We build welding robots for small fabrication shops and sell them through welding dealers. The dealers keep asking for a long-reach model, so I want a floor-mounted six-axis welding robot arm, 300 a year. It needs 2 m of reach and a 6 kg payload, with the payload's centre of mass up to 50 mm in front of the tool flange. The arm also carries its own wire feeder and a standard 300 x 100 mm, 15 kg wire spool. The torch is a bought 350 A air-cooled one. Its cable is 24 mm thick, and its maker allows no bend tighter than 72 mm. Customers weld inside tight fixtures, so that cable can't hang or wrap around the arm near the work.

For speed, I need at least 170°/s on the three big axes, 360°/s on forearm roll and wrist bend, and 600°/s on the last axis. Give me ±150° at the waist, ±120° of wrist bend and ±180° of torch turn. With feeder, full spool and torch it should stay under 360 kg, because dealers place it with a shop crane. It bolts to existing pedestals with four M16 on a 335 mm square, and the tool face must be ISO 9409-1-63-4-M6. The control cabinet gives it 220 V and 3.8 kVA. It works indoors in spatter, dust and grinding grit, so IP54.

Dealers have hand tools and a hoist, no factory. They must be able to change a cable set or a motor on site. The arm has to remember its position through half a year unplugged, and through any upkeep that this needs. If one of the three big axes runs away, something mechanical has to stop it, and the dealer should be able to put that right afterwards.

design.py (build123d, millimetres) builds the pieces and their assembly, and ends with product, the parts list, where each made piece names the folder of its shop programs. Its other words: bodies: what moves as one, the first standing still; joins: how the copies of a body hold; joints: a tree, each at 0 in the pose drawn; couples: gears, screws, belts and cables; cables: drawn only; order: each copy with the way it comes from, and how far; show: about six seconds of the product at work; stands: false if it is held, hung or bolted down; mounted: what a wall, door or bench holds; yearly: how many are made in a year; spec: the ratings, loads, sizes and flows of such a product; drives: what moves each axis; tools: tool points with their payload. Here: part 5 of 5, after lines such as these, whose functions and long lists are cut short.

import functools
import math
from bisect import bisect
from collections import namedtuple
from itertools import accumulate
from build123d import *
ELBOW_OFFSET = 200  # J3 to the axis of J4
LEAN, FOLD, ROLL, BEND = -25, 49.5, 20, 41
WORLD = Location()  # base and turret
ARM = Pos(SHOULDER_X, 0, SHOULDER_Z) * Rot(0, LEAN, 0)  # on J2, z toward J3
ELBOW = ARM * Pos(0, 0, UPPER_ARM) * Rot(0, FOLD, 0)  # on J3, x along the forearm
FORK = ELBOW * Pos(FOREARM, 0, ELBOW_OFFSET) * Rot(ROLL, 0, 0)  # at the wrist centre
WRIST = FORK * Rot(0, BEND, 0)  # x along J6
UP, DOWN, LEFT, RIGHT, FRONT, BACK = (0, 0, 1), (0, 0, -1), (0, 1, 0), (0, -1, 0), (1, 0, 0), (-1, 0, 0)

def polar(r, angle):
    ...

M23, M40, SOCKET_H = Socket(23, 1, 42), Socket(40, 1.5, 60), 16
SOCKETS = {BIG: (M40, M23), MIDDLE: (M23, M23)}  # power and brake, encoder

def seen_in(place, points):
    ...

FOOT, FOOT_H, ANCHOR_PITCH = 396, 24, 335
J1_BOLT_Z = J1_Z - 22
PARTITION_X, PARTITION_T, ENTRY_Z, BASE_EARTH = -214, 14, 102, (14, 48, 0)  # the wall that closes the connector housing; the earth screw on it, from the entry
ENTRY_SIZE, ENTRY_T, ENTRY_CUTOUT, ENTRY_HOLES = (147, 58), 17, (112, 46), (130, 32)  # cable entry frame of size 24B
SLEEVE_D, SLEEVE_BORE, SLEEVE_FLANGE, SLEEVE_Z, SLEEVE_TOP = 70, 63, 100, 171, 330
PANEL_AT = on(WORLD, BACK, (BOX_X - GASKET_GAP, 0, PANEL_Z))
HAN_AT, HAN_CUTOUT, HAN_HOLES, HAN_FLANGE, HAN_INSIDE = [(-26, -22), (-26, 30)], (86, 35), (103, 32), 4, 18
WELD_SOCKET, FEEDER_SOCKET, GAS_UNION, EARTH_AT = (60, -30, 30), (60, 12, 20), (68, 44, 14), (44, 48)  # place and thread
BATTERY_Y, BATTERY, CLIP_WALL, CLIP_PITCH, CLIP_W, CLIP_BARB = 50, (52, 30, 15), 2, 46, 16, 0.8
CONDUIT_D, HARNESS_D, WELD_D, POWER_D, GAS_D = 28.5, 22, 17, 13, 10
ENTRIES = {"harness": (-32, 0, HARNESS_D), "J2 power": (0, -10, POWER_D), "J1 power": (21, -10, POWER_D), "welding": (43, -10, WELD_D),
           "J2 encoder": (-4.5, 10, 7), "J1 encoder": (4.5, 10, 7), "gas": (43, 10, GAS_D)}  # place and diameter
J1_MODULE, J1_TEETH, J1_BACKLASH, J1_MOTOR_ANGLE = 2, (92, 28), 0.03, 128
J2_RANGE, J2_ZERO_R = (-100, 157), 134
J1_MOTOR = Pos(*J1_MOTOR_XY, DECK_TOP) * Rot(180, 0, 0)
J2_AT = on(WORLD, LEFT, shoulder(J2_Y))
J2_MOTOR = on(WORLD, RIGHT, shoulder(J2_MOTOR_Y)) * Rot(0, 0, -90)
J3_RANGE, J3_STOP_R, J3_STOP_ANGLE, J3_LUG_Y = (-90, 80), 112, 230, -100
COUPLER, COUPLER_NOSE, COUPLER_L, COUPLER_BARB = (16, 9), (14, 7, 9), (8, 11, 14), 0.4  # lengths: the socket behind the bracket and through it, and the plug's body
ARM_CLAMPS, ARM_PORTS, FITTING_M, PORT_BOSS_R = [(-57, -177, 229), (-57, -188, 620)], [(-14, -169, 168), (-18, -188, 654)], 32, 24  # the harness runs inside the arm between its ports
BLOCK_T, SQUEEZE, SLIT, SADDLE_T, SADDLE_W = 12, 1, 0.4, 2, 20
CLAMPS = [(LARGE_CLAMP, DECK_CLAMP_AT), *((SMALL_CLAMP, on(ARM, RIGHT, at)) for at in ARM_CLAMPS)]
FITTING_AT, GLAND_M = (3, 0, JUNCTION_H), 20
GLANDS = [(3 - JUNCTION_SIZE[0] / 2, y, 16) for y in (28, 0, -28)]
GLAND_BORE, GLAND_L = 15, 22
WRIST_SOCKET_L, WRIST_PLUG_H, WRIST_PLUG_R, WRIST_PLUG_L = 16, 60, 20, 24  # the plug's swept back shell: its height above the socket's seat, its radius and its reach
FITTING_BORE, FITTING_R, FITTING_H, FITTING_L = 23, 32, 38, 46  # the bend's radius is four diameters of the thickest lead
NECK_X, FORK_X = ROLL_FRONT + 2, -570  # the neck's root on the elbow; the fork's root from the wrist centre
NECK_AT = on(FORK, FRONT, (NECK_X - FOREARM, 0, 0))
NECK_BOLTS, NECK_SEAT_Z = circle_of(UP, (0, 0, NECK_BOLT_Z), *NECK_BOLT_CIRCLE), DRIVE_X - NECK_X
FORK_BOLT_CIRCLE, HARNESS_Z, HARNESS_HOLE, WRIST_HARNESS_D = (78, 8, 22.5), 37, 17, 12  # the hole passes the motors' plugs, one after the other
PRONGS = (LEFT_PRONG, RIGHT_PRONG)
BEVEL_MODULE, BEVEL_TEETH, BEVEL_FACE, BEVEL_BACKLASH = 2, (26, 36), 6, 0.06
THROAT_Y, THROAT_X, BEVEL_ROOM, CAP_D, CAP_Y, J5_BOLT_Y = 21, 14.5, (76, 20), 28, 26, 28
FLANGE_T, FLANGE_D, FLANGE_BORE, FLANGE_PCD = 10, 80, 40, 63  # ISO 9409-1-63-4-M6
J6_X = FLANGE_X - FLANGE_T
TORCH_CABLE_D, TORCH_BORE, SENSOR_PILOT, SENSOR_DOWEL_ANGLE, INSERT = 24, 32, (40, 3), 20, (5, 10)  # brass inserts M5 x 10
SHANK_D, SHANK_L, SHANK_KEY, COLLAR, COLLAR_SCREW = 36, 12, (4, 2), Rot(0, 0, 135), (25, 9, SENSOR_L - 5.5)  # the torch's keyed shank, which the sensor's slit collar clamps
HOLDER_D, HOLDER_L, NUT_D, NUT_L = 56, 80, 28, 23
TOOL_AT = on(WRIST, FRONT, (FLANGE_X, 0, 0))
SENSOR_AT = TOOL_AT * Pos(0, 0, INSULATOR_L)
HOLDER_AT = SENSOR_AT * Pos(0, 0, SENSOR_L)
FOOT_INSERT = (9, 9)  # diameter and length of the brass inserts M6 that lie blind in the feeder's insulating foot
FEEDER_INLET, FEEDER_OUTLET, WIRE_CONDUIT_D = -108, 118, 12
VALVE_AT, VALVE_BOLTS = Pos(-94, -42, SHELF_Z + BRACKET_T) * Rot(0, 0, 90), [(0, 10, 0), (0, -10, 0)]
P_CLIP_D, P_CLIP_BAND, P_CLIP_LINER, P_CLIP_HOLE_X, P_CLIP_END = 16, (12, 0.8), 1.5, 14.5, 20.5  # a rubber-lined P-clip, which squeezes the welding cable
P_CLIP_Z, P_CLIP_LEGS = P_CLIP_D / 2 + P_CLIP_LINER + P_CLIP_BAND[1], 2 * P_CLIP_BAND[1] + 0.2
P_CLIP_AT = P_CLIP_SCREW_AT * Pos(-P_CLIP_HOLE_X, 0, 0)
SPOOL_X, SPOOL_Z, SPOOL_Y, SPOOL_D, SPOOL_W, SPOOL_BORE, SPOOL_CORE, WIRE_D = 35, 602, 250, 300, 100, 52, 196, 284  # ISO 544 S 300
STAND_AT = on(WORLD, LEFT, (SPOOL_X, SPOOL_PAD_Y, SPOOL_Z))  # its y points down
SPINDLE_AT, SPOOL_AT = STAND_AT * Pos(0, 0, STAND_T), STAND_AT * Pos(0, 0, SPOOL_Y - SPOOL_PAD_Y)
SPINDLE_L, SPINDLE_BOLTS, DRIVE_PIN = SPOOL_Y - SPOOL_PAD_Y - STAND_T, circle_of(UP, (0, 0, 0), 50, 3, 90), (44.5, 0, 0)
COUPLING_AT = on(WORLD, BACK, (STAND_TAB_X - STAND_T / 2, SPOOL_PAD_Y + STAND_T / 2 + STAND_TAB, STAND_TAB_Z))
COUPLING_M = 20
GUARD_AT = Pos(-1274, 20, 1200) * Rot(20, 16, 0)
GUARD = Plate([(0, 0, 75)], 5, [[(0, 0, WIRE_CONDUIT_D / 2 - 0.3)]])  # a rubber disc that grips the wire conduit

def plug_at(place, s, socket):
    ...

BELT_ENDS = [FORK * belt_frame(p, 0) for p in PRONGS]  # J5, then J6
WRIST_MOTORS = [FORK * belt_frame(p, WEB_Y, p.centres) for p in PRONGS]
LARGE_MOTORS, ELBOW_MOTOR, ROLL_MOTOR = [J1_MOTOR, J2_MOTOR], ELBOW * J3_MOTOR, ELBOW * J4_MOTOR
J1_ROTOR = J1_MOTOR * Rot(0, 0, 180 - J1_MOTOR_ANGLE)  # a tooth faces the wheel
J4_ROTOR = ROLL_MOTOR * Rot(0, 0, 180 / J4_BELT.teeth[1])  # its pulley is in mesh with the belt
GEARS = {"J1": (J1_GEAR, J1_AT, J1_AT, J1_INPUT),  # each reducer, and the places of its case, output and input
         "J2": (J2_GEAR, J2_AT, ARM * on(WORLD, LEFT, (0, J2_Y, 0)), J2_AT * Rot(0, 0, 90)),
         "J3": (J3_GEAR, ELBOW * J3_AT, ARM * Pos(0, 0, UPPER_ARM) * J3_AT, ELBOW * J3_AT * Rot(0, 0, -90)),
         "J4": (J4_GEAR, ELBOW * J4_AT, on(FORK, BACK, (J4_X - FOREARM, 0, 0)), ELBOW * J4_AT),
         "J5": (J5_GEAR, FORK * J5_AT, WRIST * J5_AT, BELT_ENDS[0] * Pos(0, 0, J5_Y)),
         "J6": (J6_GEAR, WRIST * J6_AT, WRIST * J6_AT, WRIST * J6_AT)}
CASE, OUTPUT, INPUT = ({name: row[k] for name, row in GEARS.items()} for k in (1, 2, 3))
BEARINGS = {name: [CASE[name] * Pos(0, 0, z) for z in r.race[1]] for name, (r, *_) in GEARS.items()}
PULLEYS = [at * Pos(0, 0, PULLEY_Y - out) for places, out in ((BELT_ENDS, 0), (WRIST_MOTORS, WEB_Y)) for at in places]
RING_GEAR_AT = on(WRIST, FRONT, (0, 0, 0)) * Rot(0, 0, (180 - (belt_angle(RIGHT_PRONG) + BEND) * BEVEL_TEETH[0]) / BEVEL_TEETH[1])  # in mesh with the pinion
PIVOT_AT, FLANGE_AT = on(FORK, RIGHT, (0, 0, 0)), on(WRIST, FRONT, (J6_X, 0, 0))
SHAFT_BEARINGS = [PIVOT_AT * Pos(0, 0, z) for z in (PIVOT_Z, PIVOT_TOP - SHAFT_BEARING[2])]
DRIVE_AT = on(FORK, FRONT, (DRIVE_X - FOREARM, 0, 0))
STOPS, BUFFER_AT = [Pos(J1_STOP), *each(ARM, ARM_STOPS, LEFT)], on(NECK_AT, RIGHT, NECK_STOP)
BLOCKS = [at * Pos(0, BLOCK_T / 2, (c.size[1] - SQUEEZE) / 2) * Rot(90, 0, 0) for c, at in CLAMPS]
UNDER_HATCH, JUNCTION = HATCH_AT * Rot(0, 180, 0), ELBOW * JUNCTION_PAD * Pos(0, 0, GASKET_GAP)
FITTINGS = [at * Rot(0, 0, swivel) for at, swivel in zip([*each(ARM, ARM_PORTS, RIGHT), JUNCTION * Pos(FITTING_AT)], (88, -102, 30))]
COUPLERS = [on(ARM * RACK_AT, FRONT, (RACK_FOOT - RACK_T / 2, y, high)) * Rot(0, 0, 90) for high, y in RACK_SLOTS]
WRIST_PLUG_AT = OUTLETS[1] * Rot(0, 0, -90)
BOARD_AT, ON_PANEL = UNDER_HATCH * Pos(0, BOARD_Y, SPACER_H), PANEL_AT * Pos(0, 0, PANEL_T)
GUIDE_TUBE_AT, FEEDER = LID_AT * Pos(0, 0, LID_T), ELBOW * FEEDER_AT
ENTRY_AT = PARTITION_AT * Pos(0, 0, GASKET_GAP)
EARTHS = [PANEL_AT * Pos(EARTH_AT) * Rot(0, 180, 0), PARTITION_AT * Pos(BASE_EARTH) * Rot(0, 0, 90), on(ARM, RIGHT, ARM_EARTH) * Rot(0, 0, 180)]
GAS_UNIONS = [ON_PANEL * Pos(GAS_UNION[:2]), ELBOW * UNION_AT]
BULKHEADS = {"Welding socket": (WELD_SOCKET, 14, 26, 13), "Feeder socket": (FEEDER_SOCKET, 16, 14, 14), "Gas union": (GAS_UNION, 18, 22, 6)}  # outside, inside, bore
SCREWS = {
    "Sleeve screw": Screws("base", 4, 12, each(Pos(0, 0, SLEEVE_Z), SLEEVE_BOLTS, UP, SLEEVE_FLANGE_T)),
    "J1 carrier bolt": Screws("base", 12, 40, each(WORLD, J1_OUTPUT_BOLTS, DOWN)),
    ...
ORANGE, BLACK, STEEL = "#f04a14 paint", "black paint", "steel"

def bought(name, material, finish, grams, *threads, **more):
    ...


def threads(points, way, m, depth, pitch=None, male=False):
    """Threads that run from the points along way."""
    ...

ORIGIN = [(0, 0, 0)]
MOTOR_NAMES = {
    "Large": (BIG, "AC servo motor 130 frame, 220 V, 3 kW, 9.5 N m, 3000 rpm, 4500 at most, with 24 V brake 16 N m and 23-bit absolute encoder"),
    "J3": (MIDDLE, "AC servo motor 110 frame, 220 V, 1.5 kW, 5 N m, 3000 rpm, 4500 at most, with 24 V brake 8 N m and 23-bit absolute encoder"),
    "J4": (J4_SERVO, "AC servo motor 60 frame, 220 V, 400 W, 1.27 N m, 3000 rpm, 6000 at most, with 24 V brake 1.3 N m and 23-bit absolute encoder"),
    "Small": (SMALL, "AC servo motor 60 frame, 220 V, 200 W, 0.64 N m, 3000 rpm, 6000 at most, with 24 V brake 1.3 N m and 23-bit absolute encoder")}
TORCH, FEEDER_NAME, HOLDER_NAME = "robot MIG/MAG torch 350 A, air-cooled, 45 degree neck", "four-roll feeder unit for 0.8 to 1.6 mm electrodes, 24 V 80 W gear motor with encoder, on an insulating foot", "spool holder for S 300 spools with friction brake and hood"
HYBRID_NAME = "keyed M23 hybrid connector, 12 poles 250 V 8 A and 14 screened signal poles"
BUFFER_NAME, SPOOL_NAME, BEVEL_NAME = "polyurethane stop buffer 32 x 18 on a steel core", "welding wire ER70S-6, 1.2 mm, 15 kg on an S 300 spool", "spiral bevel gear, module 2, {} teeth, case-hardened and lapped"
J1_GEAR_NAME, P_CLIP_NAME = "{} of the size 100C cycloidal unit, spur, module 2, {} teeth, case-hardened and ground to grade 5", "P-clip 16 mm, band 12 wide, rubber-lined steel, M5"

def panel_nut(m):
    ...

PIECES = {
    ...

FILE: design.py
    "Encoder battery": bought("primary lithium battery pack 3.6 V 5.4 Ah, two AA cells with protection, lead and plug", "lithium cell", "blue plastic", 40),
    "Cable gland": bought("cable gland M20x1.5 with multiple seal", "PA6", "black plastic", 10, threads(ORIGIN, DOWN, GLAND_M, 7, 1.5, True)),
    **{f"Harness {half}": bought(f"coded latching crimp connector, {kind}, 10 poles in two rows, 3 mm pitch, 600 V 13 A", "PA6", "black plastic", 2) for half, kind in (("socket", "snap-in panel socket"), ("plug", "cable plug"))},
    "Wrist harness socket": bought(f"{HYBRID_NAME}, panel socket M20x1.5", "zinc", "nickel", 45, threads(ORIGIN, DOWN, GLAND_M, 7, 1.5, True), threads([(0, 0, WRIST_SOCKET_L)], DOWN, M23.m, 10, M23.pitch, True)),
    "Wrist harness plug": bought(f"{HYBRID_NAME}, angled plug", "zinc", BLACK, 70, threads([(0, 0, WRIST_SOCKET_L)], DOWN, M23.m, 10, M23.pitch)),
    "Conduit fitting": bought("90 degree swept conduit elbow M32x1.5 for corrugated conduit of nominal size 23, 28.5 mm outside, with swivel", "PA6", "black plastic", 35, threads(ORIGIN, DOWN, FITTING_M, 7, 1.5, True)),

    "Collision sensor": bought("hollow torch collision sensor with 24 V switch and keyed clamp collar", "aluminium", "aluminium", 620, threads(seen_in(COLLAR, [(COLLAR_SCREW[0], -0.75, COLLAR_SCREW[2])]), seen_in(COLLAR, [RIGHT])[0], 4, 8)),
    "Torch body": bought(TORCH, "brass", "#26221f plastic", 620),
    "Torch neck nut": bought(TORCH, "brass", "nickel", 60),
    "Torch swan neck": bought(TORCH, "copper", "#2a2724 plastic", 260),
    "Torch gas nozzle": bought(TORCH, "copper", "nickel", 90),
    "Torch contact tip": bought(TORCH, "copper", "copper", 50),
    "Feeder body": bought(FEEDER_NAME, "aluminium", "aluminium", 2228),
    "Feeder foot": bought(FEEDER_NAME, "PA6-GF30", "black plastic", 160),
    "Feeder foot insert": bought(FEEDER_NAME, "brass", "brass", 3, threads(ORIGIN, UP, 6, FOOT_INSERT[1])),
    "Feed rolls": bought(FEEDER_NAME, "steel", STEEL, 340),
    "Feeder cover": bought(FEEDER_NAME, "PC", "#9a9aa0 plastic", 150),
    "Feeder pressure knob": bought(FEEDER_NAME, "PA6", "black plastic", 40),
    "Feeder cover knob": bought(FEEDER_NAME, "PA6", "black plastic", 12),
    "Feeder motor": bought(FEEDER_NAME, "steel", BLACK, 2300),
    "Gas valve": bought("solenoid gas valve 24 V 5 W", "brass", "nickel", 180, threads(VALVE_BOLTS, UP, 5, 9)),
    "P-clip band": bought(P_CLIP_NAME, "steel", "zinc steel", 6.8),
    "P-clip liner": bought(P_CLIP_NAME, "rubber EPDM", "black rubber", 1.7, flexible=True),
    "P-clip nut": {"bought": "ISO7040 M5"},
    "Spool spindle": bought(HOLDER_NAME, "aluminium", "aluminium", 490, threads(SPINDLE_BOLTS, UP, 8, 14)),
    "Spool hub": bought(HOLDER_NAME, "PA6", "black plastic", 220, threads([(0, 0, SPOOL_W)], UP, 48, 16, 3, True)),
    "Spool hub nut": bought("spool hub nut M48x3", "PA6", "black plastic", 40, threads(ORIGIN, UP, 48, 14, 3)),
    "Spool hood": bought(HOLDER_NAME, "PC", "clear", 190),
    "Wire spool": bought(SPOOL_NAME, "PS", "#1d1618 plastic", 750),
    "Welding wire": bought(SPOOL_NAME, "steel", "copper", 15000),
    "Wire conduit coupling": bought("insulating quick coupling for wire conduit, bulkhead M20x1.5", "PA6-GF30", "black plastic", 25, threads(ORIGIN, DOWN, COUPLING_M, 18, 1.5, True)),
    "Wire conduit coupling nut": panel_nut(COUPLING_M),
}


def copies(name, *numbers):
    return [f"{name}-{k}" for k in numbers or (range(1, len(SCREWS[name].places) + 1) if name in SCREWS else (1,))]


def one(*names):
    return [f"{name}-1" for name in names]


def spot(frame, point=(0, 0, 0)):
    return [round(v, 3) for v in (frame * Pos(point)).position]


def heading(frame, way=UP):
    return [round(v, 6) for v in ((frame * Pos(way)).position - frame.position).normalized()]


def fixed_part(j):
    return one(f"{j} reducer case") + copies(f"{j} reducer main bearing", *range(1, len(BEARINGS[j]) + 1)) + (one("J4 reducer seal") if j == "J4" else [])


def reducer(j):
    """The unit as it is lifted in; the input gears of J2 and J3 go on their motors."""
    return fixed_part(j) + one(f"{j} reducer output") + ([] if j in ("J2", "J3") else one(f"{j} reducer input"))


MOTORS = {"J1": ("Large", 1), "J2": ("Large", 2), "J3": ("J3", 1), "J4": ("J4", 1), "J5": ("Small", 1), "J6": ("Small", 2)}
MOTOR_AT = dict(zip(MOTORS, [*LARGE_MOTORS, ELBOW_MOTOR, ROLL_MOTOR, *WRIST_MOTORS]))


def motor(j, *parts):
    return ["{0} motor {2}-{1}".format(*MOTORS[j], part) for part in parts or ("stator", "rotor", "brake", "encoder")]


def plugs(j):
    k = list(MOTORS).index(j)
    if k < 2:
        return copies("Large motor plug", k + 1) + copies("Motor plug", k + 1)
    return copies("Motor plug", 3, 4) if k == 2 else copies("Small motor plug", 2 * k - 5, 2 * k - 4)


def housed(j):
    return motor(j, "stator", "brake", "encoder") + plugs(j)


def pulley(k):
    return copies("Pulley", k) + copies("Pulley set screw, thread lock", k)


STOP_PAIRS, BUFFER_PARTS = [one("Stop pin", "Stop sleeve"), ["J2 stop pin-1", "Stop sleeve-2"], one("J3 stop pin", "J3 stop sleeve")], one("Buffer core", "Buffer")
TORCH_PARTS = one("Torch body", "Torch neck nut", "Torch swan neck", "Torch gas nozzle", "Torch contact tip")
FEEDER_PARTS = one("Feeder body", "Feeder foot", "Feeder cover", "Feeder pressure knob", "Feeder cover knob", "Feeder motor", "Feed rolls") + copies("Feeder foot insert", 1, 2, 3, 4)
CLAMP_PAIRS = [[f"{where} clamp {part}-{k}" for part in ("block", "saddle")] for where, k in (("Deck", 1), ("Arm", 1), ("Arm", 2))]
HARNESS_SOCKETS, HARNESS_PLUGS = (copies(f"Harness {half}", *range(1, len(COUPLERS) + 1)) for half in ("socket", "plug"))
# The conduit guard grips the wire conduit and swings with it; it is counted to the turret, where that conduit starts
BODIES = {
    "base": one("Base", "J1 reducer output"),

    "turret": one("Turret", "J1 lip seal", "Eye bolt", "Deck clamp block", "Deck clamp saddle", "Spool stand", "Spool spindle", "Spool hood", "Wire conduit coupling", "Wire conduit coupling nut", "Conduit guard")
    + fixed_part("J1") + fixed_part("J2") + housed("J1") + housed("J2") + copies("Large reducer O-ring", 1, 2) + copies("Large motor O-ring", 1, 2) + copies("Grease plug", 1, 2, 3, 4),
    "upper arm": one("Upper arm", "J2 reducer output", "J3 reducer output", "Shoulder cap gasket", "Shoulder cap", "Elbow cap gasket", "Elbow cap") + STOP_PAIRS[1] + STOP_PAIRS[2] + CLAMP_PAIRS[1] + CLAMP_PAIRS[2] + copies("Conduit fitting", 1, 2)
    + copies("Large dowel", 2, 3) + copies("Grease plug", 7, 8) + copies("Earth lug", 3) + one("Connector bracket") + HARNESS_SOCKETS + HARNESS_PLUGS,
    "elbow": one("Elbow housing", "J3 reducer O-ring", "J3 motor O-ring", "J4 reducer O-ring", "J4 belt", "J4 motor plate", "Gear cover gasket", "Gear cover", "Belt lid gasket", "Belt lid", "J4 guide tube", "J4 stop finger", "Junction box gasket", "Junction box",
                 "Feeder bracket", "Terminal post", "P-clip band", "P-clip liner", "P-clip nut", "Gas valve") + fixed_part("J3") + fixed_part("J4") + housed("J3") + housed("J4") + FEEDER_PARTS + copies("J4 edge ring", 1, 2) + copies("Cover dowel", 1, 2)
    + copies("Conduit fitting", 3) + copies("Gas union", 2) + copies("Gas union nut", 2) + copies("Cable gland", 1, 2) + one("Wrist harness socket", "Wrist harness plug") + copies("Grease plug", 5, 6),
    "forearm": one("Forearm neck", "Wrist harness grommet", "Forearm fork", "J4 reducer output", "J4 drive flange", "Guide tube seal", "J5 cover gasket", "J6 cover gasket", "J5 belt cover", "J6 belt cover", "J5 belt", "J6 belt",
                   "Pivot sleeve", "Pivot shim", "Pivot bearing inner ring", "Bevel shaft seal")
    + fixed_part("J5") + housed("J5") + housed("J6") + BUFFER_PARTS + copies("Motor plate", 1, 2) + copies("Shaft bearing outer ring", 1, 2) + copies("Forearm dowel", 1, 2) + copies("Small dowel", 4),
    "wrist": one("Wrist body", "J5 reducer output", "Small dowel", "Pivot bearing outer ring", "Sealing cap", "J6 lip seal", "Pivot seal", "J6 reducer O-ring") + fixed_part("J6") + copies("Taper plug", 2, 3),
    "flange": one("Tool flange", "J6 reducer output", "J6 edge ring", "Tool pin", "Torch insulator", "Collision sensor") + copies("Small dowel", 2, 3) + copies("Compression limiter", 1, 2, 3, 4) + copies("Threaded insert", 1, 2, 3, 4) + TORCH_PARTS,
    "J1 input": one("J1 reducer input", "J1 wheel"),
    "J1 rotor": motor("J1", "rotor") + one("Large key", "J1 pinion", "J1 pinion washer"),
    "J2 rotor": motor("J2", "rotor") + one("J2 reducer input") + copies("Large key", 2),
    "J3 rotor": motor("J3", "rotor") + one("J3 reducer input") + copies("Large key", 3),
    "J4 input": one("J4 reducer input", "J4 input pulley"),
    "J4 rotor": motor("J4", "rotor") + one("J4 key", "J4 motor pulley") + copies("Pulley set screw, thread lock", 5),
    "J5 input": one("J5 reducer input") + pulley(1) + copies("Small key", 3),
    "J5 rotor": motor("J5", "rotor") + pulley(3) + copies("Small key", 1),
    "J6 input": one("J6 reducer input", "Bevel ring gear") + copies("Ring gear set screw, thread lock", 1, 2),
    "J6 pinion": one("Bevel shaft", "Bevel pinion", "Circlip") + pulley(2) + copies("Small key", 4, 5) + copies("Shaft bearing inner ring", 1, 2),
    "J6 rotor": motor("J6", "rotor") + pulley(4) + copies("Small key", 2),
    "spool": one("Spool hub", "Spool hub nut", "Wire spool", "Welding wire"),
}
BODIES = {body: names + [c for name, s in SCREWS.items() if s.body == body for c in copies(name)] for body, names in BODIES.items()}


def hinge(name, carrier, body, frame, way=UP, limits=None, pose=0, **more):
    return {"name": name, "type": "hinge", "on": carrier, "moves": body, "at": spot(frame), "axis": heading(frame, way), **({"range": [v - pose for v in limits]} if limits else {}), **more}


JOINTS = [
    hinge("J1", "base", "turret", CASE["J1"], UP, (-170, 170)),
    hinge("J2", "turret", "upper arm", CASE["J2"], UP, J2_RANGE, LEAN),
    hinge("J3", "upper arm", "elbow", CASE["J3"], UP, J3_RANGE, FOLD),
    hinge("J4", "elbow", "forearm", CASE["J4"], DOWN, (-155, 155), ROLL),
    hinge("J5", "forearm", "wrist", CASE["J5"], UP, (-137, 134), BEND),
    hinge("J6", "wrist", "flange", CASE["J6"], DOWN, (-220, 220)),
    *(hinge(f"{j} input", carrier, f"{j} input", CASE[j]) for j, carrier in (("J1", "turret"), ("J4", "elbow"), ("J5", "forearm"), ("J6", "wrist"))),
    # The bevel shaft runs in the forearm's pivot sleeve, on the axis of J5; its angle is counted from the wrist, whose ring gear it meshes with
    hinge("J6 pinion", "wrist", "J6 pinion", SHAFT_BEARINGS[0]),
    *(hinge(f"{j} rotor", carrier, f"{j} rotor", MOTOR_AT[j]) for j, carrier in zip(MOTORS, ("turret", "turret", "elbow", "elbow", "forearm", "forearm"))),
    hinge("spool", "turret", "spool", SPOOL_AT, holds_by=one("Spool spindle", "Spool hub")),
]


def geared(j, follower, sense):
    return {"follows": follower, "drive": j, "ratio": sense * GEARS[j][0].ratio, "between": one(f"{j} reducer input", f"{j} reducer output"), "unit": True}


COUPLES = [
    geared("J1", "J1 input", -1), {"follows": "J1 rotor", "drive": "J1 input", "ratio": J1_TEETH[0] / J1_TEETH[1], "between": one("J1 pinion", "J1 wheel")},
    geared("J2", "J2 rotor", -1), geared("J3", "J3 rotor", 1),
    geared("J4", "J4 input", 1), {"follows": "J4 rotor", "drive": "J4 input", "between": one("J4 motor pulley", "J4 input pulley"), "belt": "J4 belt-1"},
    geared("J5", "J5 input", -1), {"follows": "J5 rotor", "drive": "J5 input", "between": copies("Pulley", 3, 1), "belt": "J5 belt-1"},
    geared("J6", "J6 input", 1), {"follows": "J6 pinion", "drive": "J6 input", "ratio": BEVEL_TEETH[1] / BEVEL_TEETH[0], "between": one("Bevel pinion", "Bevel ring gear")},
    {"follows": "J6 rotor", "drive": "J6 pinion", "between": copies("Pulley", 4, 2), "belt": "J6 belt-1"},  # the motor also turns by the angle of J5, which the controller adds
]
# Ratios in all, J1 to J6: 120.75, 121, 121, 80, 50 and 41.5. At top speed the motors turn 3820, 3830, 3830, 5330, 3330 and 4850 rpm.
# Their rated torque gives 950, 980, 480, 48, 22 and 16 N m after the losses; for J3 and J6 the reducer's rating is the limit, and the drive holds J4 to what its belt bears.
DRIVES = [{"joint": j, "by": motor(j, "stator", "rotor"), "rated": rated, "peak": peak, "speed": speed, "brake": True, **({"with": "J5"} if j == "J6" else {})}
          for j, rated, peak, speed in (("J1", 950, 2400, 190), ("J2", 980, 2690, 190), ("J3", 410, 1020, 190), ("J4", 43, 92, 400), ("J5", 22, 34, 400), ("J6", 15, 25, 700))]
JOINS = [
    ["J1 lip seal-1", "Turret-1", "press"], ["Sealing cap-1", "Wrist body-1", "press"], ["Encoder battery-1", "Battery clip-1", "snap"], ["Tool pin-1", "Tool flange-1", "press"],
    ["Guide tube seal-1", "J4 drive flange-1", "press"], ["Pivot seal-1", "Wrist body-1", "press"],
    ["J6 lip seal-1", "Wrist body-1", "press"], ["Bevel shaft seal-1", "Pivot sleeve-1", "press"], ["Pivot bearing inner ring-1", "Pivot sleeve-1", "press"], ["Circlip-1", "Bevel shaft-1", "snap"],
    *([f"Shaft bearing outer ring-{k}", "Pivot sleeve-1", "press"] for k in (1, 2)), *([f"Threaded insert-{k}", "Torch insulator-1", "press"] for k in (1, 2, 3, 4)), ["Torch body-1", "Collision sensor-1", "clamp"],
    *([pin, f"{seat}-1", "press"] for pin, seat in (
        ("Large dowel-1", "Base"), ("Large dowel-2", "Upper arm"), ("Large dowel-3", "Upper arm"), ("Forearm dowel-1", "J4 drive flange"), ("Forearm dowel-2", "Forearm neck"),
        ("Small dowel-1", "Wrist body"), ("Small dowel-2", "Tool flange"), ("Small dowel-3", "Torch insulator"), ("Small dowel-4", "J4 drive flange"), ("Cover dowel-1", "Elbow housing"), ("Cover dowel-2", "Elbow housing"))),
    *([pin, f"{seat}-1", "glue"] for (pin, _), seat in zip(STOP_PAIRS, ("Base", "Upper arm", "Upper arm"))), *([sleeve, pin, "press"] for pin, sleeve in STOP_PAIRS),
    *([plug, socket, "press"] for j in ("J4", "J5", "J6") for plug, socket in zip(plugs(j), motor(j, "stator", "encoder"))),  # these plugs latch in their sockets
    *([socket, "Connector bracket-1", "snap"] for socket in HARNESS_SOCKETS), *([plug, socket, "press"] for plug, socket in zip(HARNESS_PLUGS, HARNESS_SOCKETS)),  # and so do these
    ["J1 edge ring-1", "Base-1", "press"], ["J1 edge ring-2", "Cable sleeve-1", "press"], *([f"J4 edge ring-{k}", "J4 guide tube-1", "press"] for k in (1, 2)), ["J6 edge ring-1", "Tool flange-1", "press"],
    ["Wrist harness grommet-1", "Forearm neck-1", "press"], *([block, saddle, "glue"] for block, saddle in CLAMP_PAIRS),
]


def put(names, frame=WORLD, way=UP, travel=100, **more):
    return {"put": [names] if isinstance(names, str) else names, "from": heading(frame, way), "travel": travel, **more}


def first(names):
    return {"put": [names] if isinstance(names, str) else names}


def steered(names, frame, *moves):
    """The moves lead from its place outward."""
    return {**first(names), "path": [[round(v, 3) for v in (frame * Pos(move)).position - frame.position] for move in moves]}


def stretched(name):
    return {"put": [name], "in_place": "opened"}


def tighten(name, travel=None):
    return put(copies(name), SCREWS[name].places[0], UP, travel or SCREWS[name].length + 40)


def built(name, steps, frame=WORLD, way=UP, travel=100):
    """Built on the bench, then fitted."""
    return [{"group": name, "steps": steps}, put("@" + name, frame, way, travel)]


def keyed(j, key, rotor=None):
    return [first(motor(j)), put(key, rotor or MOTOR_AT[j], FRONT, 20)]


def plugged(j):
    return put(plugs(j), MOTOR_AT[j], FRONT if MOTOR_NAMES[MOTORS[j][0]][0] in SOCKETS else LEFT, 20)


def pulley_on(k):
    return [put(f"Pulley-{k}", PULLEYS[k - 1], UP, 40), put(f"Pulley set screw, thread lock-{k}", PULLEYS[k - 1], LEFT, 14)]


def wrist_drive(k):
    j, at = PRONGS[k].name, WRIST_MOTORS[k]
    return [*built(f"{j} motor", [*keyed(j, f"Small key-{k + 1}"), put(f"Motor plate-{k + 1}", at), tighten(f"{j} motor screw", 100), *pulley_on(k + 3), plugged(j)], at, UP, 140), tighten(f"{j} motor plate screw"),
            *pulley_on(k + 1), {"put": [f"{j} belt-1"], "in_place": "wound"},  # the endless belt goes on with the second pulley, and the plate is slid to tension it before its screws are tightened
            put(f"{j} cover gasket-1", at), put(f"{j} belt cover-1", at), tighten(f"{j} cover screw")]


def clamped(k):
    block, strap = CLAMP_PAIRS[k]
    return built(f"cable clamp {k + 1}", [first(block), put(strap, CLAMPS[k][1])], CLAMPS[k][1])


# The three harnesses are made and tested on the bench, and go in whole; each is changed by itself. The cables have no steps of their own, and the guard is pushed along the wire conduit
# The output faces of the J1, J2, J3 and J6 reducers and both faces of the pivot shim take liquid gasket, the board spacers and taper plugs thread sealant, and stop pins, dowels and pressed bearing rings retaining compound.
# Grease is pumped into J1, J2 and J3 on the motor's side until it comes clean out of the outlet beyond the reducer. The J4 and J5 reducers come sealed and filled.
# The wrist takes a weighed charge through its upper plug, to two thirds of its room; the air above it takes up the grease's swelling, and keeps the seals under 0.3 bar.
ORDER = [
    first("Base-1"), put("J1 edge ring-1", WORLD, DOWN, 180), *built("cable sleeve", [first("Cable sleeve-1"), stretched("Cable sleeve O-ring-1")]), tighten("Sleeve screw", 170),
    put(one("Stop pin", "Large dowel")), put("Stop sleeve-1"), put("Taper plug-1", WORLD, LEFT),
    *built("turret", [
        first("Turret-1"), put("J1 lip seal-1", WORLD, DOWN, 140),
        *built("J1 reducer", [first(reducer("J1")), put("J1 wheel-1"), tighten("J1 wheel screw, thread lock"), put("Large reducer O-ring-1")], WORLD, DOWN, 120), tighten("J1 case bolt")], WORLD, UP, 170),
    tighten("J1 carrier bolt", 180), put("J1 edge ring-2", WORLD, UP, 30),
    *built("J1 motor", [*keyed("J1", "Large key-1", J1_ROTOR), put("J1 pinion-1", J1_MOTOR), put("J1 pinion washer-1", J1_MOTOR), tighten("J1 pinion screw, thread lock"), put("Large motor O-ring-1", J1_MOTOR)]),
    tighten("J1 motor screw", 220), put(copies("Grease plug", 1, 2)), put("Eye bolt-1"),
    *built("J2 reducer", [first(reducer("J2")), put("Large reducer O-ring-2", J2_AT)], J2_AT, DOWN, 120), tighten("J2 case bolt"), put(copies("Grease plug", 3, 4), WORLD, LEFT),
    *built("J2 motor", [*keyed("J2", "Large key-2"), put("J2 reducer input-1", J2_MOTOR), tighten("J2 input screw, thread lock"), put("Large motor O-ring-2", J2_MOTOR)], J2_MOTOR, DOWN, 120), tighten("J2 motor screw", 220),
    *built("upper arm", [
        first("Upper arm-1"), put([*one("J2 stop pin", "J3 stop pin"), *copies("Large dowel", 2, 3)], ARM, LEFT), put(["Stop sleeve-2", "J3 stop sleeve-1"], ARM, LEFT),
        put(copies("Grease plug", 7, 8), ARM, RIGHT, 130)], ARM, RIGHT, 150), tighten("J2 output bolt", 130),
    *built("elbow", [
        first("Elbow housing-1"),
        *built("J3 reducer", [first(reducer("J3")), put("J3 reducer O-ring-1", CASE["J3"])], CASE["J3"], DOWN), tighten("J3 case bolt"),
        *built("J3 motor", [*keyed("J3", "Large key-3"), put("J3 reducer input-1", ELBOW_MOTOR), tighten("J3 input screw, thread lock"), put("J3 motor O-ring-1", ELBOW_MOTOR)], ELBOW_MOTOR, DOWN, 130), tighten("J3 motor screw", 190), put(copies("Grease plug", 5, 6), ELBOW, LEFT),
        *built("J4 reducer", [first(reducer("J4")), put(one("J4 input pulley", "J4 reducer O-ring"), ELBOW, BACK), tighten("J4 pulley screw, thread lock")], ELBOW, FRONT), tighten("J4 case screw"),
        *built("drive flange", [first("J4 drive flange-1"), put(one("Forearm dowel", "Guide tube seal"), DRIVE_AT), put("Small dowel-4", DRIVE_AT, DOWN)], DRIVE_AT), tighten("J4 output screw"),
        put(copies("Cover dowel", 1, 2), ELBOW, BACK, 30), put("Gear cover gasket-1", ELBOW, BACK, 30), put("Gear cover-1", ELBOW, BACK, 50), tighten("Gear cover screw"),
        *built("J4 motor", [*keyed("J4", "J4 key-1", J4_ROTOR), put("J4 motor plate-1", ROLL_MOTOR), tighten("J4 motor screw", 130), put("J4 motor pulley-1", ROLL_MOTOR), put("Pulley set screw, thread lock-5", J4_ROTOR, LEFT, 20)], ELBOW, BACK, 60),
        # With the motor slid in, the belt goes through the window, over the end of the motor's pulley and onto the input's. The tension screw draws the motor back until a plucked span rings at 165 Hz, and the plate is screwed down.
        {"put": ["J4 belt-1"], "in_place": "wound"}, tighten("J4 tension screw, thread lock"), tighten("J4 motor plate screw", 130), put("Belt lid gasket-1", ELBOW, BACK, 30),
        *built("belt lid", [first("Belt lid-1"), put("J4 guide tube-1", ELBOW, BACK, 130), tighten("Guide tube screw"), put("J4 edge ring-1", ELBOW, BACK, 30)], ELBOW, BACK, 130),
        tighten("Belt lid screw"), put("J4 edge ring-2", ELBOW, FRONT, 30)], ELBOW, LEFT, 150),
    tighten("J3 output bolt", 120), put("Elbow cap gasket-1", ARM, RIGHT), put("Elbow cap-1", ARM, RIGHT), put(copies("Arm cap screw")[6:], ARM, RIGHT, 50),
    *built("forearm", [
        first("Forearm fork-1"), *built("neck", [first("Forearm neck-1"), put("Forearm dowel-2", NECK_AT, UP, 30)], FORK, BACK), tighten("Fork screw", 290), put(BUFFER_PARTS, BUFFER_AT), tighten("J4 buffer screw"),
        *built("wrist", [
            first("Wrist body-1"), put("Small dowel-1", WRIST, LEFT, 30), put("J6 lip seal-1", WRIST, FRONT), put("Pivot seal-1", WRIST, RIGHT, 30), put("Taper plug-2", WRIST, UP, 30), put("Taper plug-3", WRIST, DOWN, 30),
            *built("J6 reducer", [first(reducer("J6")), stretched("J6 reducer O-ring-1"), put("Bevel ring gear-1", WRIST, BACK), put("Ring gear set screw, thread lock-1", RING_GEAR_AT, FRONT, 20), put("Ring gear set screw, thread lock-2", RING_GEAR_AT, BACK, 20)], WRIST, FRONT),
            tighten("J6 case screw"), *built("tool flange", [first("Tool flange-1"), put("Small dowel-2", WRIST, BACK), put("Tool pin-1", TOOL_AT)], WRIST, FRONT), tighten("J6 output screw")], FORK, FRONT, 150),
        put(reducer("J5"), FORK, LEFT), tighten("J5 case screw"), tighten("J5 output screw", 130), put("Sealing cap-1", FORK, RIGHT), put("J6 edge ring-1", WRIST, BACK, 70), put("Pivot shim-1", PIVOT_AT),
        *built("pivot", [
            first("Pivot sleeve-1"), put("Bevel shaft seal-1", PIVOT_AT, UP, 30), *(put([f"Shaft bearing {ring} ring-{k}" for ring in ("outer", "inner")], PIVOT_AT, way, 30) for k, way in ((1, DOWN), (2, UP))),
            put(one("Pivot bearing inner ring", "Pivot bearing outer ring"), PIVOT_AT, DOWN, 30),
            *built("bevel shaft", [first("Bevel shaft-1"), put("Small key-4", BELT_ENDS[1], FRONT, 20), put("Bevel pinion-1", PIVOT_AT)], PIVOT_AT, DOWN), put("Circlip-1", PIVOT_AT, UP, 40)], PIVOT_AT),
        tighten("Pivot sleeve screw"), put("Small key-3", BELT_ENDS[0], FRONT, 12), put("Small key-5", BELT_ENDS[1], FRONT, 12)], FORK, FRONT, 150),
    *({"put": [name], "path": [list(Vector(heading(NECK_AT)) * 40), list(Vector(heading(NECK_AT, (*tuple(p)[:2], 0))) * 250)]} for name, p in zip(copies("Neck screw"), NECK_BOLTS)),
    put("J4 stop finger-1", ELBOW), tighten("Stop finger screw"),

    # The wrist harness is drawn in from behind, small plugs first, through guide tube and neck; its slit sleeve goes on in the room of the motors
    steered("Wrist harness grommet-1", FORK, (129, 0, 0), (0, 0, 27.5), (0, -120, 0)), *wrist_drive(0), *wrist_drive(1),
    # The base harness comes with its conduit and elbow on it. Its contact inserts go down through the J1 sleeve, and its sockets in through the lower port
    put("Connector bracket-1", ARM, RIGHT, 130), tighten("Connector bracket screw, thread lock", 130), put("Conduit fitting-1", ARM, RIGHT),
    steered(HARNESS_SOCKETS, ARM, (25, 0, 0), (0, -130, 0)), put("Earth lug-3", ARM, RIGHT, 130), tighten("Arm earth screw", 130), plugged("J1"), plugged("J2"),
    # The arm harness comes with the junction box, the glands, the conduit and both its elbows on it. Its small plugs go in through the upper port, and a draw wire takes them down to the shoulder
    put("Junction box gasket-1", JUNCTION),
    *built("junction box", [first("Junction box-1"), put("Conduit fitting-3", JUNCTION), put([*copies("Cable gland", 1, 2), "Wrist harness socket-1"], JUNCTION, BACK, 30)], JUNCTION), tighten("Junction box screw"),
    put("Conduit fitting-2", ARM, RIGHT), steered(HARNESS_PLUGS, ARM, (-15, 0, 0), (0, -130, 0)), plugged("J3"), plugged("J4"), put("Wrist harness plug-1", JUNCTION, BACK, 30),
    put("Shoulder cap gasket-1", ARM, RIGHT), put("Shoulder cap-1", ARM, RIGHT), put(copies("Arm cap screw")[:6], ARM, RIGHT, 50),
    *clamped(0), tighten("Deck clamp screw, thread lock"), *clamped(1), *clamped(2), tighten("Arm clamp screw, thread lock"),
    put("Cable entry gasket-1", PANEL_AT, UP, 130), put(one("Cable entry frame", "Cable entry grommets"), PANEL_AT, UP, 130), tighten("Cable entry screw", 130), put("Earth lug-2", PANEL_AT, UP, 130), tighten("Base earth screw", 130), put("Connector plate gasket-1", PANEL_AT),
    *built("connector plate", [
        first("Connector plate-1"), put(one("Power connector", "Signal connector"), PANEL_AT), tighten("Connector screw, thread sealant"), put(one(*BULKHEADS), PANEL_AT), put(one(*(f"{name} nut" for name in BULKHEADS)), PANEL_AT, DOWN),
        put("Earth lug-1", PANEL_AT, DOWN), tighten("Earth screw")], PANEL_AT), tighten("Connector plate screw"),
    put("Battery hatch gasket-1"),
    *built("battery hatch", [
        first("Battery hatch-1"), put(copies("Board spacer", 1, 2, 3, 4), UNDER_HATCH), put("Encoder battery board-1", UNDER_HATCH), tighten("Board screw"), put("Battery clip-1", UNDER_HATCH), tighten("Battery clip screw, thread sealant"),
        put("Encoder battery-1", UNDER_HATCH)]), tighten("Hatch screw"),

    *built("feeder", [first("Feeder bracket-1"), put(FEEDER_PARTS, ELBOW), tighten("Feeder screw"), put("Gas valve-1", ELBOW, UP, 20), tighten("Gas valve screw")], ELBOW, BACK, 200),
    put("Terminal post-1", ELBOW), tighten("Feeder bracket screw, thread lock", 180), tighten("Short feeder bracket screw, thread lock", 180),
    put([*one("P-clip band", "P-clip liner"), "Gas union-2"], ELBOW, RIGHT), tighten("P-clip screw"), put(["P-clip nut-1", "Gas union nut-2"], ELBOW, LEFT, 40),
    *built("insulator", [first("Torch insulator-1"), put([*copies("Compression limiter", 1, 2, 3, 4), *copies("Threaded insert", 1, 2, 3, 4), "Small dowel-3"], TOOL_AT)], TOOL_AT), tighten("Tool screw"),
    put("Collision sensor-1", TOOL_AT), tighten("Sensor screw"), put(TORCH_PARTS, TOOL_AT), tighten("Torch clamp screw"),
    *built("spool stand", [
        first("Spool stand-1"), put(one("Spool spindle", "Spool hub", "Spool hood"), STAND_AT), tighten("Spindle screw"), put("Wire conduit coupling-1", COUPLING_AT), put("Wire conduit coupling nut-1", COUPLING_AT, DOWN, 30)], STAND_AT),
    tighten("Spool stand screw"), put(one("Wire spool", "Welding wire"), STAND_AT, UP, 140), put("Spool hub nut-1", STAND_AT), put("Conduit guard-1"),
]


# Electrics. The controller and the welding source stand in cabinets of their own; their cables end at the connector plate.
#   Motor power, 3 x 220 V, 3.8 kVA in all: a servo drive for each axis in the cabinet, through the power connector, and a lead to each motor's plug.
#     J1, J2: 12 A, 36 A at peak, 40 A contacts, 4 x 4 mm2, 70 A plug. J3: 6 A, 18 A at peak, 40 A contacts, 4 x 1.5 mm2, two 13 A contacts a core in the shoulder, 28 A plug.
#     J4: 2.8 A, 8.4 A at peak, 10 A contacts, 4 x 0.75 mm2, 9 A plug. J5, J6: 1.5 A, 4.5 A at peak, 10 A contacts, 4 x 0.5 mm2, 9 A plug.
#   Brakes, 24 V, 3.2 A in all: an output of the safety board for each, through 12 poles of the signal connector, on a pair in its motor's power lead. Open, they hold.
#   Encoders, 5 V, 1 A in all, and their RS-485 pairs: each from its drive, through 24 poles of the signal connector.
#   Encoder memory, 3.6 V, 0.6 mA: battery, battery board with two battery sockets, diodes and a fuse, then a pair in each encoder lead. A zero that is lost is found again at the axis's gauge holes or notches.
#   J1 and J2 have their leads through the sleeve. Those of J3 to J6 and the feeder make up the base harness as far as the connectors in the shoulder, and the arm harness as far as the junction box;
#   from there J3 and J4 are reached in the open, and J5 and J6 through the box's socket, by the wrist harness in the guide tube.
#   Feeder, 24 V 5 A, its encoder, the gas valve, 24 V 0.2 A, and the collision sensor, 24 V: from the welding source, through the
#   feeder socket and the base and arm harnesses. The sensor's pair runs in the torch cable to an input of the safety board.
#   Welding current, 350 A at 31 V: welding socket, one length of 70 mm2 cable, feeder, torch cable, contact tip. It returns through the work.
#   Earth: 4 mm2 from the power connector to a screw on the connector plate, to one on the base and to one in the upper arm, and a core in each power lead to the motor's frame.
#   The cabinet's breakers and the drives' current limits protect the leads. Spool, hub, conduit coupling, feeder foot and torch are insulated from the arm.
#   The stop buttons on cabinet and pendant, and the gate switch, open two channels that cut the drives, the brakes' supply, arc and wire.
def at(body, frame, point, way=None):
    """A point of a cable's way; without a direction the cable passes it as an arc would."""
    return body, Vector(spot(frame, point)), way and Vector(heading(frame, way))


def directed(points):
    out = []
    for k, (body, here, way) in enumerate(points):
        if not way:
            come, go = here - points[k - 1][1], points[k + 1][1] - here
            way = (come.normalized() * go.length + go.normalized() * come.length).normalized()
        out.append((body, here, way))
    return out


def cable(d, *points, finish="black rubber"):
    return {"d": d, "finish": finish, "through": [[body, [round(v, 2) for v in here], [round(v, 4) for v in way]] for body, here, way in directed(points)]}


def bundled(points, side, across, up):
    """The way of one lead in a bundle that is laid without twist. It lies so far toward side at the first point."""
    out, last = [], points[0][2]
    for body, here, way in points:
        side, last = side - (last + way) * (side.dot(way) / (1 + last.dot(way))), way
        out.append((body, here + side * across + side.cross(way) * up, way))
    return out


def on_body(body, frame=WORLD):
    return lambda x, y, z, way=None: at(body, frame, (x, y, z), way)


in_base, on_deck, on_arm, on_elbow, in_fork = on_body("base"), on_body("turret"), on_body("upper arm", ARM), on_body("elbow", ELBOW), on_body("forearm", FORK)
ARM_BODIES = ("turret", "upper arm", "upper arm")


def on_panel(x, y, inside, way=DOWN):
    return at("base", ON_PANEL, (x, y, -inside), way)


def through_entry(name):
    return [at("base", ENTRY_AT, (*ENTRIES[name][:2], z), DOWN) for z in (ENTRY_T, -PARTITION_T)]


def up_the_sleeve(name, x, y, r, top=SLEEVE_TOP):
    """Through the cable entry, across the base and up through J1."""
    return [*through_entry(name), in_base(x - r, y, J1_BOLT_Z - 6 - r, FRONT), in_base(x, y, J1_BOLT_Z - 6, UP), on_deck(x, y, top, UP)]


def through_clamp(k, hole, way=UP):
    clamp, place = CLAMPS[k]
    x, y, _ = clamp.holes[hole]
    return [at(ARM_BODIES[k], BLOCKS[k], (x, y, BLOCK_T / 2 + side * way[2] * BLOCK_T / 2), way) for side in (-1, 1)]


def into_plug(j, k, body):
    s = MOTOR_NAMES[MOTORS[j][0]][0]
    return at(body, plug_at(MOTOR_AT[j], s, k), (0, 0, SOCKETS[s][k].plug_l if s in SOCKETS else 10), DOWN)


def through_fitting(k, body, outward):
    """From the conduit's mouth round the elbow to its collar, or the other way."""
    collar, sense = FITTING_H - FITTING_R, -1 if outward else 1
    bend = [((x - FITTING_R, 0, collar + z), (z, 0, -x)) for angle in (90, 45, 0) for x, z in [polar(FITTING_R, angle)]]
    return [at(body, FITTINGS[k], p, Vector(way) * sense) for p, way in [((-FITTING_L, 0, FITTING_H), FRONT), *bend][::sense]]


def at_gland(k, across=0, up=0, out=GLAND_L):
    x, y, z = GLANDS[k]
    return at("elbow", JUNCTION, (x - out, y + across, z + up), BACK)


(POWER_X, POWER_Y), (SIGNAL_X, SIGNAL_Y) = HAN_AT
GREEN_YELLOW = "#7aa81e plastic"
# The harnesses are loose leads, so that each bends by itself. A braided sleeve holds them as far as the deck clamp, and a corrugated conduit where they are outside.
# The base harness: ten leads, from the connector plate to the sockets and the earth screw in the shoulder
IN_SLEEVE = [*up_the_sleeve("harness", -2, -4, 70, 296), on_deck(-10, -29, 354), on_deck(-29, -61, 371), on_deck(-76, -120, 353), on_deck(-79, -164, 325), through_clamp(0, 0)[0]]
ROUND_J2 = [*through_clamp(0, 0), on_deck(124, -200, 342), on_arm(-6, -200, -4), through_fitting(0, "upper arm", False)[0]]
IN_HUB = [*through_fitting(0, "upper arm", False), on_arm(4, -100, 131), on_arm(53, -98, 87), on_arm(76, -120, 24, DOWN)]
BASE_WAY = [*directed(IN_SLEEVE), *directed(ROUND_J2)[1:], *directed(IN_HUB)[1:]]
# The arm harness: nine leads, from those sockets to the junction box, J3, J4 and the feeder. Its 290 mm of conduit bend no tighter than R 86, three diameters, over the whole range of J3
IN_ARM = [on_arm(-84, -120, 24, UP), on_arm(-84, -135, 166), on_arm(-46, -146, 463), on_arm(-30, -121, 564), on_arm(-19, -165, 650), *through_fitting(1, "upper arm", True)]
ROUND_J3 = [IN_ARM[-1], on_elbow(8, -218, 18), on_elbow(17, -192, 94), on_elbow(46, -178, 130), through_fitting(2, "elbow", False)[0]]
ARM_WAY = [*directed(IN_ARM), *directed(ROUND_J3)[1:], *through_fitting(2, "elbow", False)[1:]]
# Each lead: its diameter, the contact where it starts, its place in the harness, and its connector in the shoulder
Lead = namedtuple("Lead", "d contact place coupler")
LEADS = {"J3 power": Lead(8, (POWER_X - 8, POWER_Y), (2, -6.5), 3), "J3 encoder": Lead(5, (SIGNAL_X - 4, SIGNAL_Y), (-4.5, -6.5), 0),
         "J4 power": Lead(6, (POWER_X - 22, POWER_Y - 6), (-3.5, 7), 5), "J4 encoder": Lead(4, (SIGNAL_X - 10, SIGNAL_Y), (8, 3.5), 6),
         "J5 power": Lead(5, (POWER_X - 28, POWER_Y - 6), (-3, 1.5), 4), "J5 encoder": Lead(4, (SIGNAL_X - 16, SIGNAL_Y), (-7.5, 2.5), 2),
         "J6 power": Lead(5, (POWER_X - 28, POWER_Y + 4), (2.5, 0.5), 7), "J6 encoder": Lead(4, (SIGNAL_X - 22, SIGNAL_Y), (-7, -2), 1),
         "feeder": Lead(7, FEEDER_SOCKET[:2], (3, 6.5), 8), "earth": Lead(4, (POWER_X - 36, POWER_Y + 8), (7.5, -1.5), None)}
# The wrist harness: four leads in a sleeve, from its plug on the junction box to the room of the motors
WRIST_WAY = directed([at("elbow", WRIST_PLUG_AT, (-WRIST_PLUG_L, 0, WRIST_PLUG_H), BACK), on_elbow(47, -57, 192, LEFT), on_elbow(59, -28, 194), on_elbow(88, -16, 196, FRONT), on_elbow(212, -16, 196, FRONT),
                      in_fork(FORK_X - 30, 0, HARNESS_Z, FRONT), in_fork(-502, 0, HARNESS_Z, FRONT)])
WRIST_LEADS = {"J5 power": (0, 2.5), "J6 power": (0, -2.5), "J5 encoder": (3.8, 0), "J6 encoder": (-3.8, 0)}


def base_lead(name, *points, until=None, **more):
    """From its connector along the base harness, and through the points or into its socket in the shoulder."""
    d, contact, place, k = LEADS[name]
    way = bundled(BASE_WAY[::-1], Vector(heading(ARM, RIGHT)), *place)[::-1]
    return cable(d, on_panel(*contact, BULKHEADS["Feeder socket"][2] if name == "feeder" else HAN_INSIDE), *way[:until], *(points or [at("upper arm", COUPLERS[k], (0, 0, -COUPLER_L[0]), UP)]), **more)


def arm_lead(name, *points):
    """From its plug in the shoulder along the arm harness, and on through the points."""
    d, _, place, k = LEADS[name]
    return cable(d, at("upper arm", COUPLERS[k], (0, 0, sum(COUPLER_L[1:])), UP), *bundled(ARM_WAY[::-1], Vector(heading(JUNCTION, FRONT)), *place)[::-1], *points)


def wrist_lead(name, *points):
    j, kind = name.split()
    return cable(LEADS[name].d, *bundled(WRIST_WAY, Vector(heading(ELBOW, FRONT)), *WRIST_LEADS[name]), *points, into_plug(j, kind == "encoder", "forearm"))


CABLES = [
    # in the base
    cable(4, on_panel(POWER_X + 36, POWER_Y + 8, HAN_INSIDE), at("base", PANEL_AT, (28, 2, -32)), at("base", PANEL_AT, (41, 14, -14)), at("base", EARTHS[0], (0, -16, 2.4), LEFT), finish=GREEN_YELLOW),
    cable(4, on_panel(POWER_X + 30, POWER_Y + 10, HAN_INSIDE), in_base(-280, 16, 88), in_base(-256, 36, 58), in_base(-228, 50, 52), at("base", EARTHS[1], (0, -16, 2.4), LEFT), finish=GREEN_YELLOW),
    *(cable(1.6, at("base", UNDER_HATCH, (BATTERY[0] / 2 - 4 - k, BATTERY_Y, CLIP_WALL + BATTERY[2]), UP), at("base", UNDER_HATCH, (14 - k, 30, 36)), at("base", BOARD_AT, (4.5 - k, 32, 5), DOWN), finish=finish)
      for k, finish in ((0, "black plastic"), (2.5, "red plastic"))),
    cable(6, at("base", BOARD_AT, (14, -6, 9), UP), in_base(-274, -62, 126), in_base(-250, -80, 96), in_base(-248, -80, 52), in_base(-274, -64, 44), on_panel(SIGNAL_X - 30, SIGNAL_Y, HAN_INSIDE, UP)),  # a loop, to lift the hatch
    # J1 and J2
    cable(POWER_D, on_panel(POWER_X + 26, POWER_Y - 4, HAN_INSIDE), *up_the_sleeve("J1 power", -2, 23, 80), on_deck(12, 86, 380), on_deck(52, 143, 349), on_deck(112, 150, 365), into_plug("J1", 0, "turret")),
    cable(7, on_panel(SIGNAL_X + 26, SIGNAL_Y, HAN_INSIDE), *up_the_sleeve("J1 encoder", 9, 24, 104), on_deck(38, 81, 385), on_deck(74, 101, 410), on_deck(75, 119, 445), into_plug("J1", 1, "turret")),
    cable(POWER_D, on_panel(POWER_X + 10, POWER_Y - 4, HAN_INSIDE), *up_the_sleeve("J2 power", 17, 14, 75), on_deck(53, 84, 382), on_deck(109, 122, 367), into_plug("J2", 0, "turret")),
    cable(7, on_panel(SIGNAL_X + 12, SIGNAL_Y, HAN_INSIDE), *up_the_sleeve("J2 encoder", 24, 4, 98), on_deck(48, 67, 360), on_deck(103, 161, 381), into_plug("J2", 1, "turret")),
    # the sleeves and conduits of the harnesses, and the leads as far as the shoulder
    cable(HARNESS_D, *IN_SLEEVE), cable(CONDUIT_D, *ROUND_J2), cable(CONDUIT_D, *ROUND_J3), cable(WRIST_HARNESS_D, *WRIST_WAY),
    *(base_lead(name) for name in LEADS if name != "earth"),
    base_lead("earth", on_arm(0, -100, 76), at("upper arm", EARTHS[2], (0, -16, 2.4), LEFT), until=-2, finish=GREEN_YELLOW),
    # J3 and J4
    arm_lead("J3 power", on_elbow(145, -114, 179), on_elbow(134, -108, 172), on_elbow(118, -107, 165), at_gland(2, 3, 0), on_elbow(24, -37, 165), on_elbow(20, -27, 164), into_plug("J3", 0, "elbow")),
    arm_lead("J3 encoder", on_elbow(145, -124, 184), on_elbow(97, -113, 160), at_gland(2, -4, 0), on_elbow(33, -1, 150), on_elbow(28, 17, 148), into_plug("J3", 1, "elbow")),
    arm_lead("J4 power", on_elbow(141, -117, 203), on_elbow(122, -111, 212), on_elbow(118, -111, 214), at_gland(0, -3.5, 1.5), on_elbow(40, -67, 202), on_elbow(34, -46, 191), on_elbow(29, 1, 164), into_plug("J4", 0, "elbow")),
    arm_lead("J4 encoder", on_elbow(157, -119, 198), on_elbow(153, -112, 200), on_elbow(101, -107, 219), at_gland(0, -1, -4.5), on_elbow(40, -58, 204), on_elbow(23, -22, 186), on_elbow(11, 6, 173), into_plug("J4", 1, "elbow")),

    # J5 and J6. In the room of the motors each lead has a loop, 180 to 270 long, so that its motor is plugged and unplugged outside
    *(arm_lead(name, on_elbow(*bend), at_gland(1, -across, up, -7)) for (name, (across, up)), bend in zip(WRIST_LEADS.items(), [(149, -130, 194), (141, -110, 190), (132, -115, 187), (143, -118, 190)])),
    wrist_lead("J5 power", in_fork(-483, -2, 41), in_fork(-453, -40, 77), in_fork(-455, -35, 97), in_fork(-451, 23, 112), in_fork(-419, 34, 109), in_fork(-404, 31, 106), in_fork(-391, 25, 101)),
    wrist_lead("J5 encoder", in_fork(-477, -8, 60), in_fork(-473, -4, 73), in_fork(-463, 28, 103), in_fork(-431, 28, 107), in_fork(-414, -21, 109), in_fork(-400, -30, 106), in_fork(-381, -34, 93)),
    wrist_lead("J6 power", in_fork(-482, 8, 36), in_fork(-474, 22, 54), in_fork(-477, 18, 75), in_fork(-475, -20, 84), in_fork(-484, -45, 60), in_fork(-480, -42, 43), in_fork(-466, -24, 37)),
    wrist_lead("J6 encoder", in_fork(-481, 18, 39), in_fork(-473, 31, 55), in_fork(-468, 13, 80), in_fork(-468, -10, 60), in_fork(-463, 11, 39), in_fork(-460, 22, 42)),
    # feeder, gas valve and collision sensor
    arm_lead("feeder", on_elbow(146, -113, 207), on_elbow(138, -109, 212), on_elbow(114, -110, 222), at_gland(0, 3.5, 0), on_elbow(26, -61, 215), on_elbow(-71, 5, 213), on_elbow(-171, 48, 208, BACK)),
    cable(4, at("elbow", ELBOW * VALVE_AT, (15, 0, 42), FRONT), on_elbow(-116, 6, 156), on_elbow(-150, 17, 156, BACK)),
    cable(7, at("flange", SENSOR_AT, (0, -22, 44), (0, -1, 1)), at("flange", HOLDER_AT, (0, -42, 42), UP), at("flange", HOLDER_AT, (0, -HOLDER_D / 2 + 4, HOLDER_L - 4), (0, 1, 0.4))),
    # welding current
    cable(WELD_D, on_panel(*WELD_SOCKET[:2], BULKHEADS["Welding socket"][2]), *up_the_sleeve("welding", -20, 5, 52, 308), on_deck(-19, -5, 345), on_deck(-55, -63, 377), on_deck(-106, -112, 343), on_deck(-104, -171, 318), *through_clamp(0, 1), on_deck(128, -236, 330), on_arm(-14, -240, 20), on_arm(-56, -218, 130),
          *through_clamp(1, 0, DOWN), on_arm(-72, -200, 420), *through_clamp(2, 0, DOWN), on_elbow(-116, -194, -6), on_elbow(-62, -156, 122), on_elbow(-26, -100, 222), *(at("elbow", ELBOW * P_CLIP_AT, (0, k * P_CLIP_BAND[0] / 2, P_CLIP_Z), LEFT) for k in (-1, 1)),
          on_elbow(36, 40, 254), on_elbow(-56, 32, 250), on_elbow(-132, 0, 223, (-1, 0, -0.5))),
    # The torch cable is 1290 long from the feeder to the flange's tube, which leaves it bends of three diameters at both ends of J5. It slides in its way.
    # Its slack lies behind the guide tube, in the neck, under the motors and between the prongs, and is drawn out as the wrist bends
    cable(TORCH_CABLE_D, at("elbow", FEEDER, (FEEDER_OUTLET, 0, 0), FRONT), on_elbow(-69, 5, 196), on_elbow(-34, 14, 189), on_elbow(-4, 18, 186), on_elbow(35, 14, 189), on_elbow(68, 7, 196), on_elbow(104, 3, ELBOW_OFFSET, FRONT), on_elbow(190, 3, ELBOW_OFFSET, FRONT),
          in_fork(-800, 11, 1), in_fork(-776, 16, -4), in_fork(-734, 15, -21), in_fork(-707, 7, -29), in_fork(-674, -5, -29), in_fork(-630, -10, -15), in_fork(-608, -7, -7), in_fork(-560, 0, 0, FRONT),
          in_fork(-496, 2, 1), in_fork(-460, 9, -9), in_fork(-400, 33, -45), in_fork(-346, 41, -66), in_fork(-295, 32, -66), in_fork(-235, -2, -29), in_fork(-215, -14, -4), in_fork(-191, -23, 26), in_fork(-142, -25, 60), in_fork(-89, -14, 64), in_fork(-66, -9, 57),
          at("wrist", WRIST, (THROAT_X - 3.5, 0, 0), FRONT), at("wrist", WRIST, (J6_X, 0, 0), FRONT), at("flange", HOLDER_AT, (0, 0, 30), UP), finish="#2b2622 rubber"),
    # gas and wire
    cable(GAS_D, on_panel(*GAS_UNION[:2], BULKHEADS["Gas union"][2]), *up_the_sleeve("gas", 15, -18, 116, SLEEVE_TOP - 2), on_deck(-3, -56, 371), on_deck(-55, -165, 323), on_deck(-45, -175, 268), *through_clamp(0, 2), on_deck(139, -222, 329), on_arm(-2, -231, 18), on_arm(-36, -227, 133),
          *through_clamp(1, 1, DOWN), on_arm(-54, -196, 420), *through_clamp(2, 1, DOWN), on_elbow(-52, -214, 26), on_elbow(-22, -178, 146), at("elbow", GAS_UNIONS[1], (0, 0, 18), DOWN), finish="#8c2420 rubber"),
    cable(6, at("elbow", GAS_UNIONS[1], (0, 0, -22), DOWN), on_elbow(-24, -40, 178, DOWN), at("elbow", ELBOW * VALVE_AT, (0, -28, 16), LEFT), finish="#8c2420 rubber"),
    cable(6, at("elbow", ELBOW * VALVE_AT, (0, 28, 16), LEFT), on_elbow(-146, -34, 161), on_elbow(-138, -20, 188, (0, 1, 0.8)), finish="#8c2420 rubber"),
    cable(1.2, on_deck(SPOOL_X + 25, SPOOL_Y + SPOOL_W / 2, SPOOL_Z + WIRE_D / 2 - 1, (-1, -0.2, 0.2)), at("turret", COUPLING_AT, (0, 0, -18), UP), finish="copper"),
    cable(WIRE_CONDUIT_D, at("turret", COUPLING_AT, (0, 0, 26), UP), on_deck(-380, 244, 850), on_deck(-650, 232, 905), on_deck(-1064, 205, 850), on_deck(-1291, 160, 908), on_deck(-1338, 90, 1051),
          at("turret", GUARD_AT, (0, 0, GUARD.t / 2), UP), on_elbow(-927, -25, -288), on_elbow(-798, -25, -37), on_elbow(-610, -10, 166), at("elbow", FEEDER, (FEEDER_INLET, 0, 0), FRONT)),
]

product = {
    "name": "Six-axis hollow-wrist arc welding robot arm",
    "yearly": 300,
    "pieces": PIECES, "bodies": BODIES, "joins": JOINS, "joints": JOINTS, "couples": COUPLES, "drives": DRIVES, "cables": CABLES, "order": ORDER,
    "tools": [{"on": "Tool flange-1", "at": spot(TOOL_AT), "payload_kg": 6}],
    "show": [{"move": {"J1": -35, "J2": 20, "J3": -25, "J4": -20, "J5": 20}, "seconds": 1.2},
             {"move": {"J1": -30, "J2": 42, "J3": -30, "J4": -45, "J5": 25, "J6": -110}, "seconds": 0.8},
             {"move": {"J1": 15, "J2": 42, "J3": -30, "J4": 5, "J5": 25, "J6": 115, "spool": -140}, "seconds": 2.6, "steady": True},
             {"move": {"J1": 0, "J2": 0, "J3": 0, "J4": 0, "J5": 0, "J6": 0}, "seconds": 1.4}],
    "stands": False, "mounted": ["Base-1"],
    # 280 kg of robot; feeder, full spool and torch with their brackets add about 33 kg, an estimate
    "spec": {"grams": 313000, "volts": 220, "watts": 3800, "ip": 54, "mates": [["Base-1", f"holes {ANCHOR_PITCH}"], ["Tool flange-1", f"PCD {FLANGE_PCD}"]],
             # the gas runs from union to union, to the valve and the feeder in hoses, which are among the cables; listed are the fittings between them
             "flows": [{"of": "shielding gas", "bar": 4, "in": spot(place, start), "out": spot(place, end), "bore": 4}
                       for place, start, end in [*((union, (0, 0, 15), (0, 0, -19)) for union in GAS_UNIONS), (ELBOW * VALVE_AT, (0, -25, 16), (0, 25, 16))]]},
}
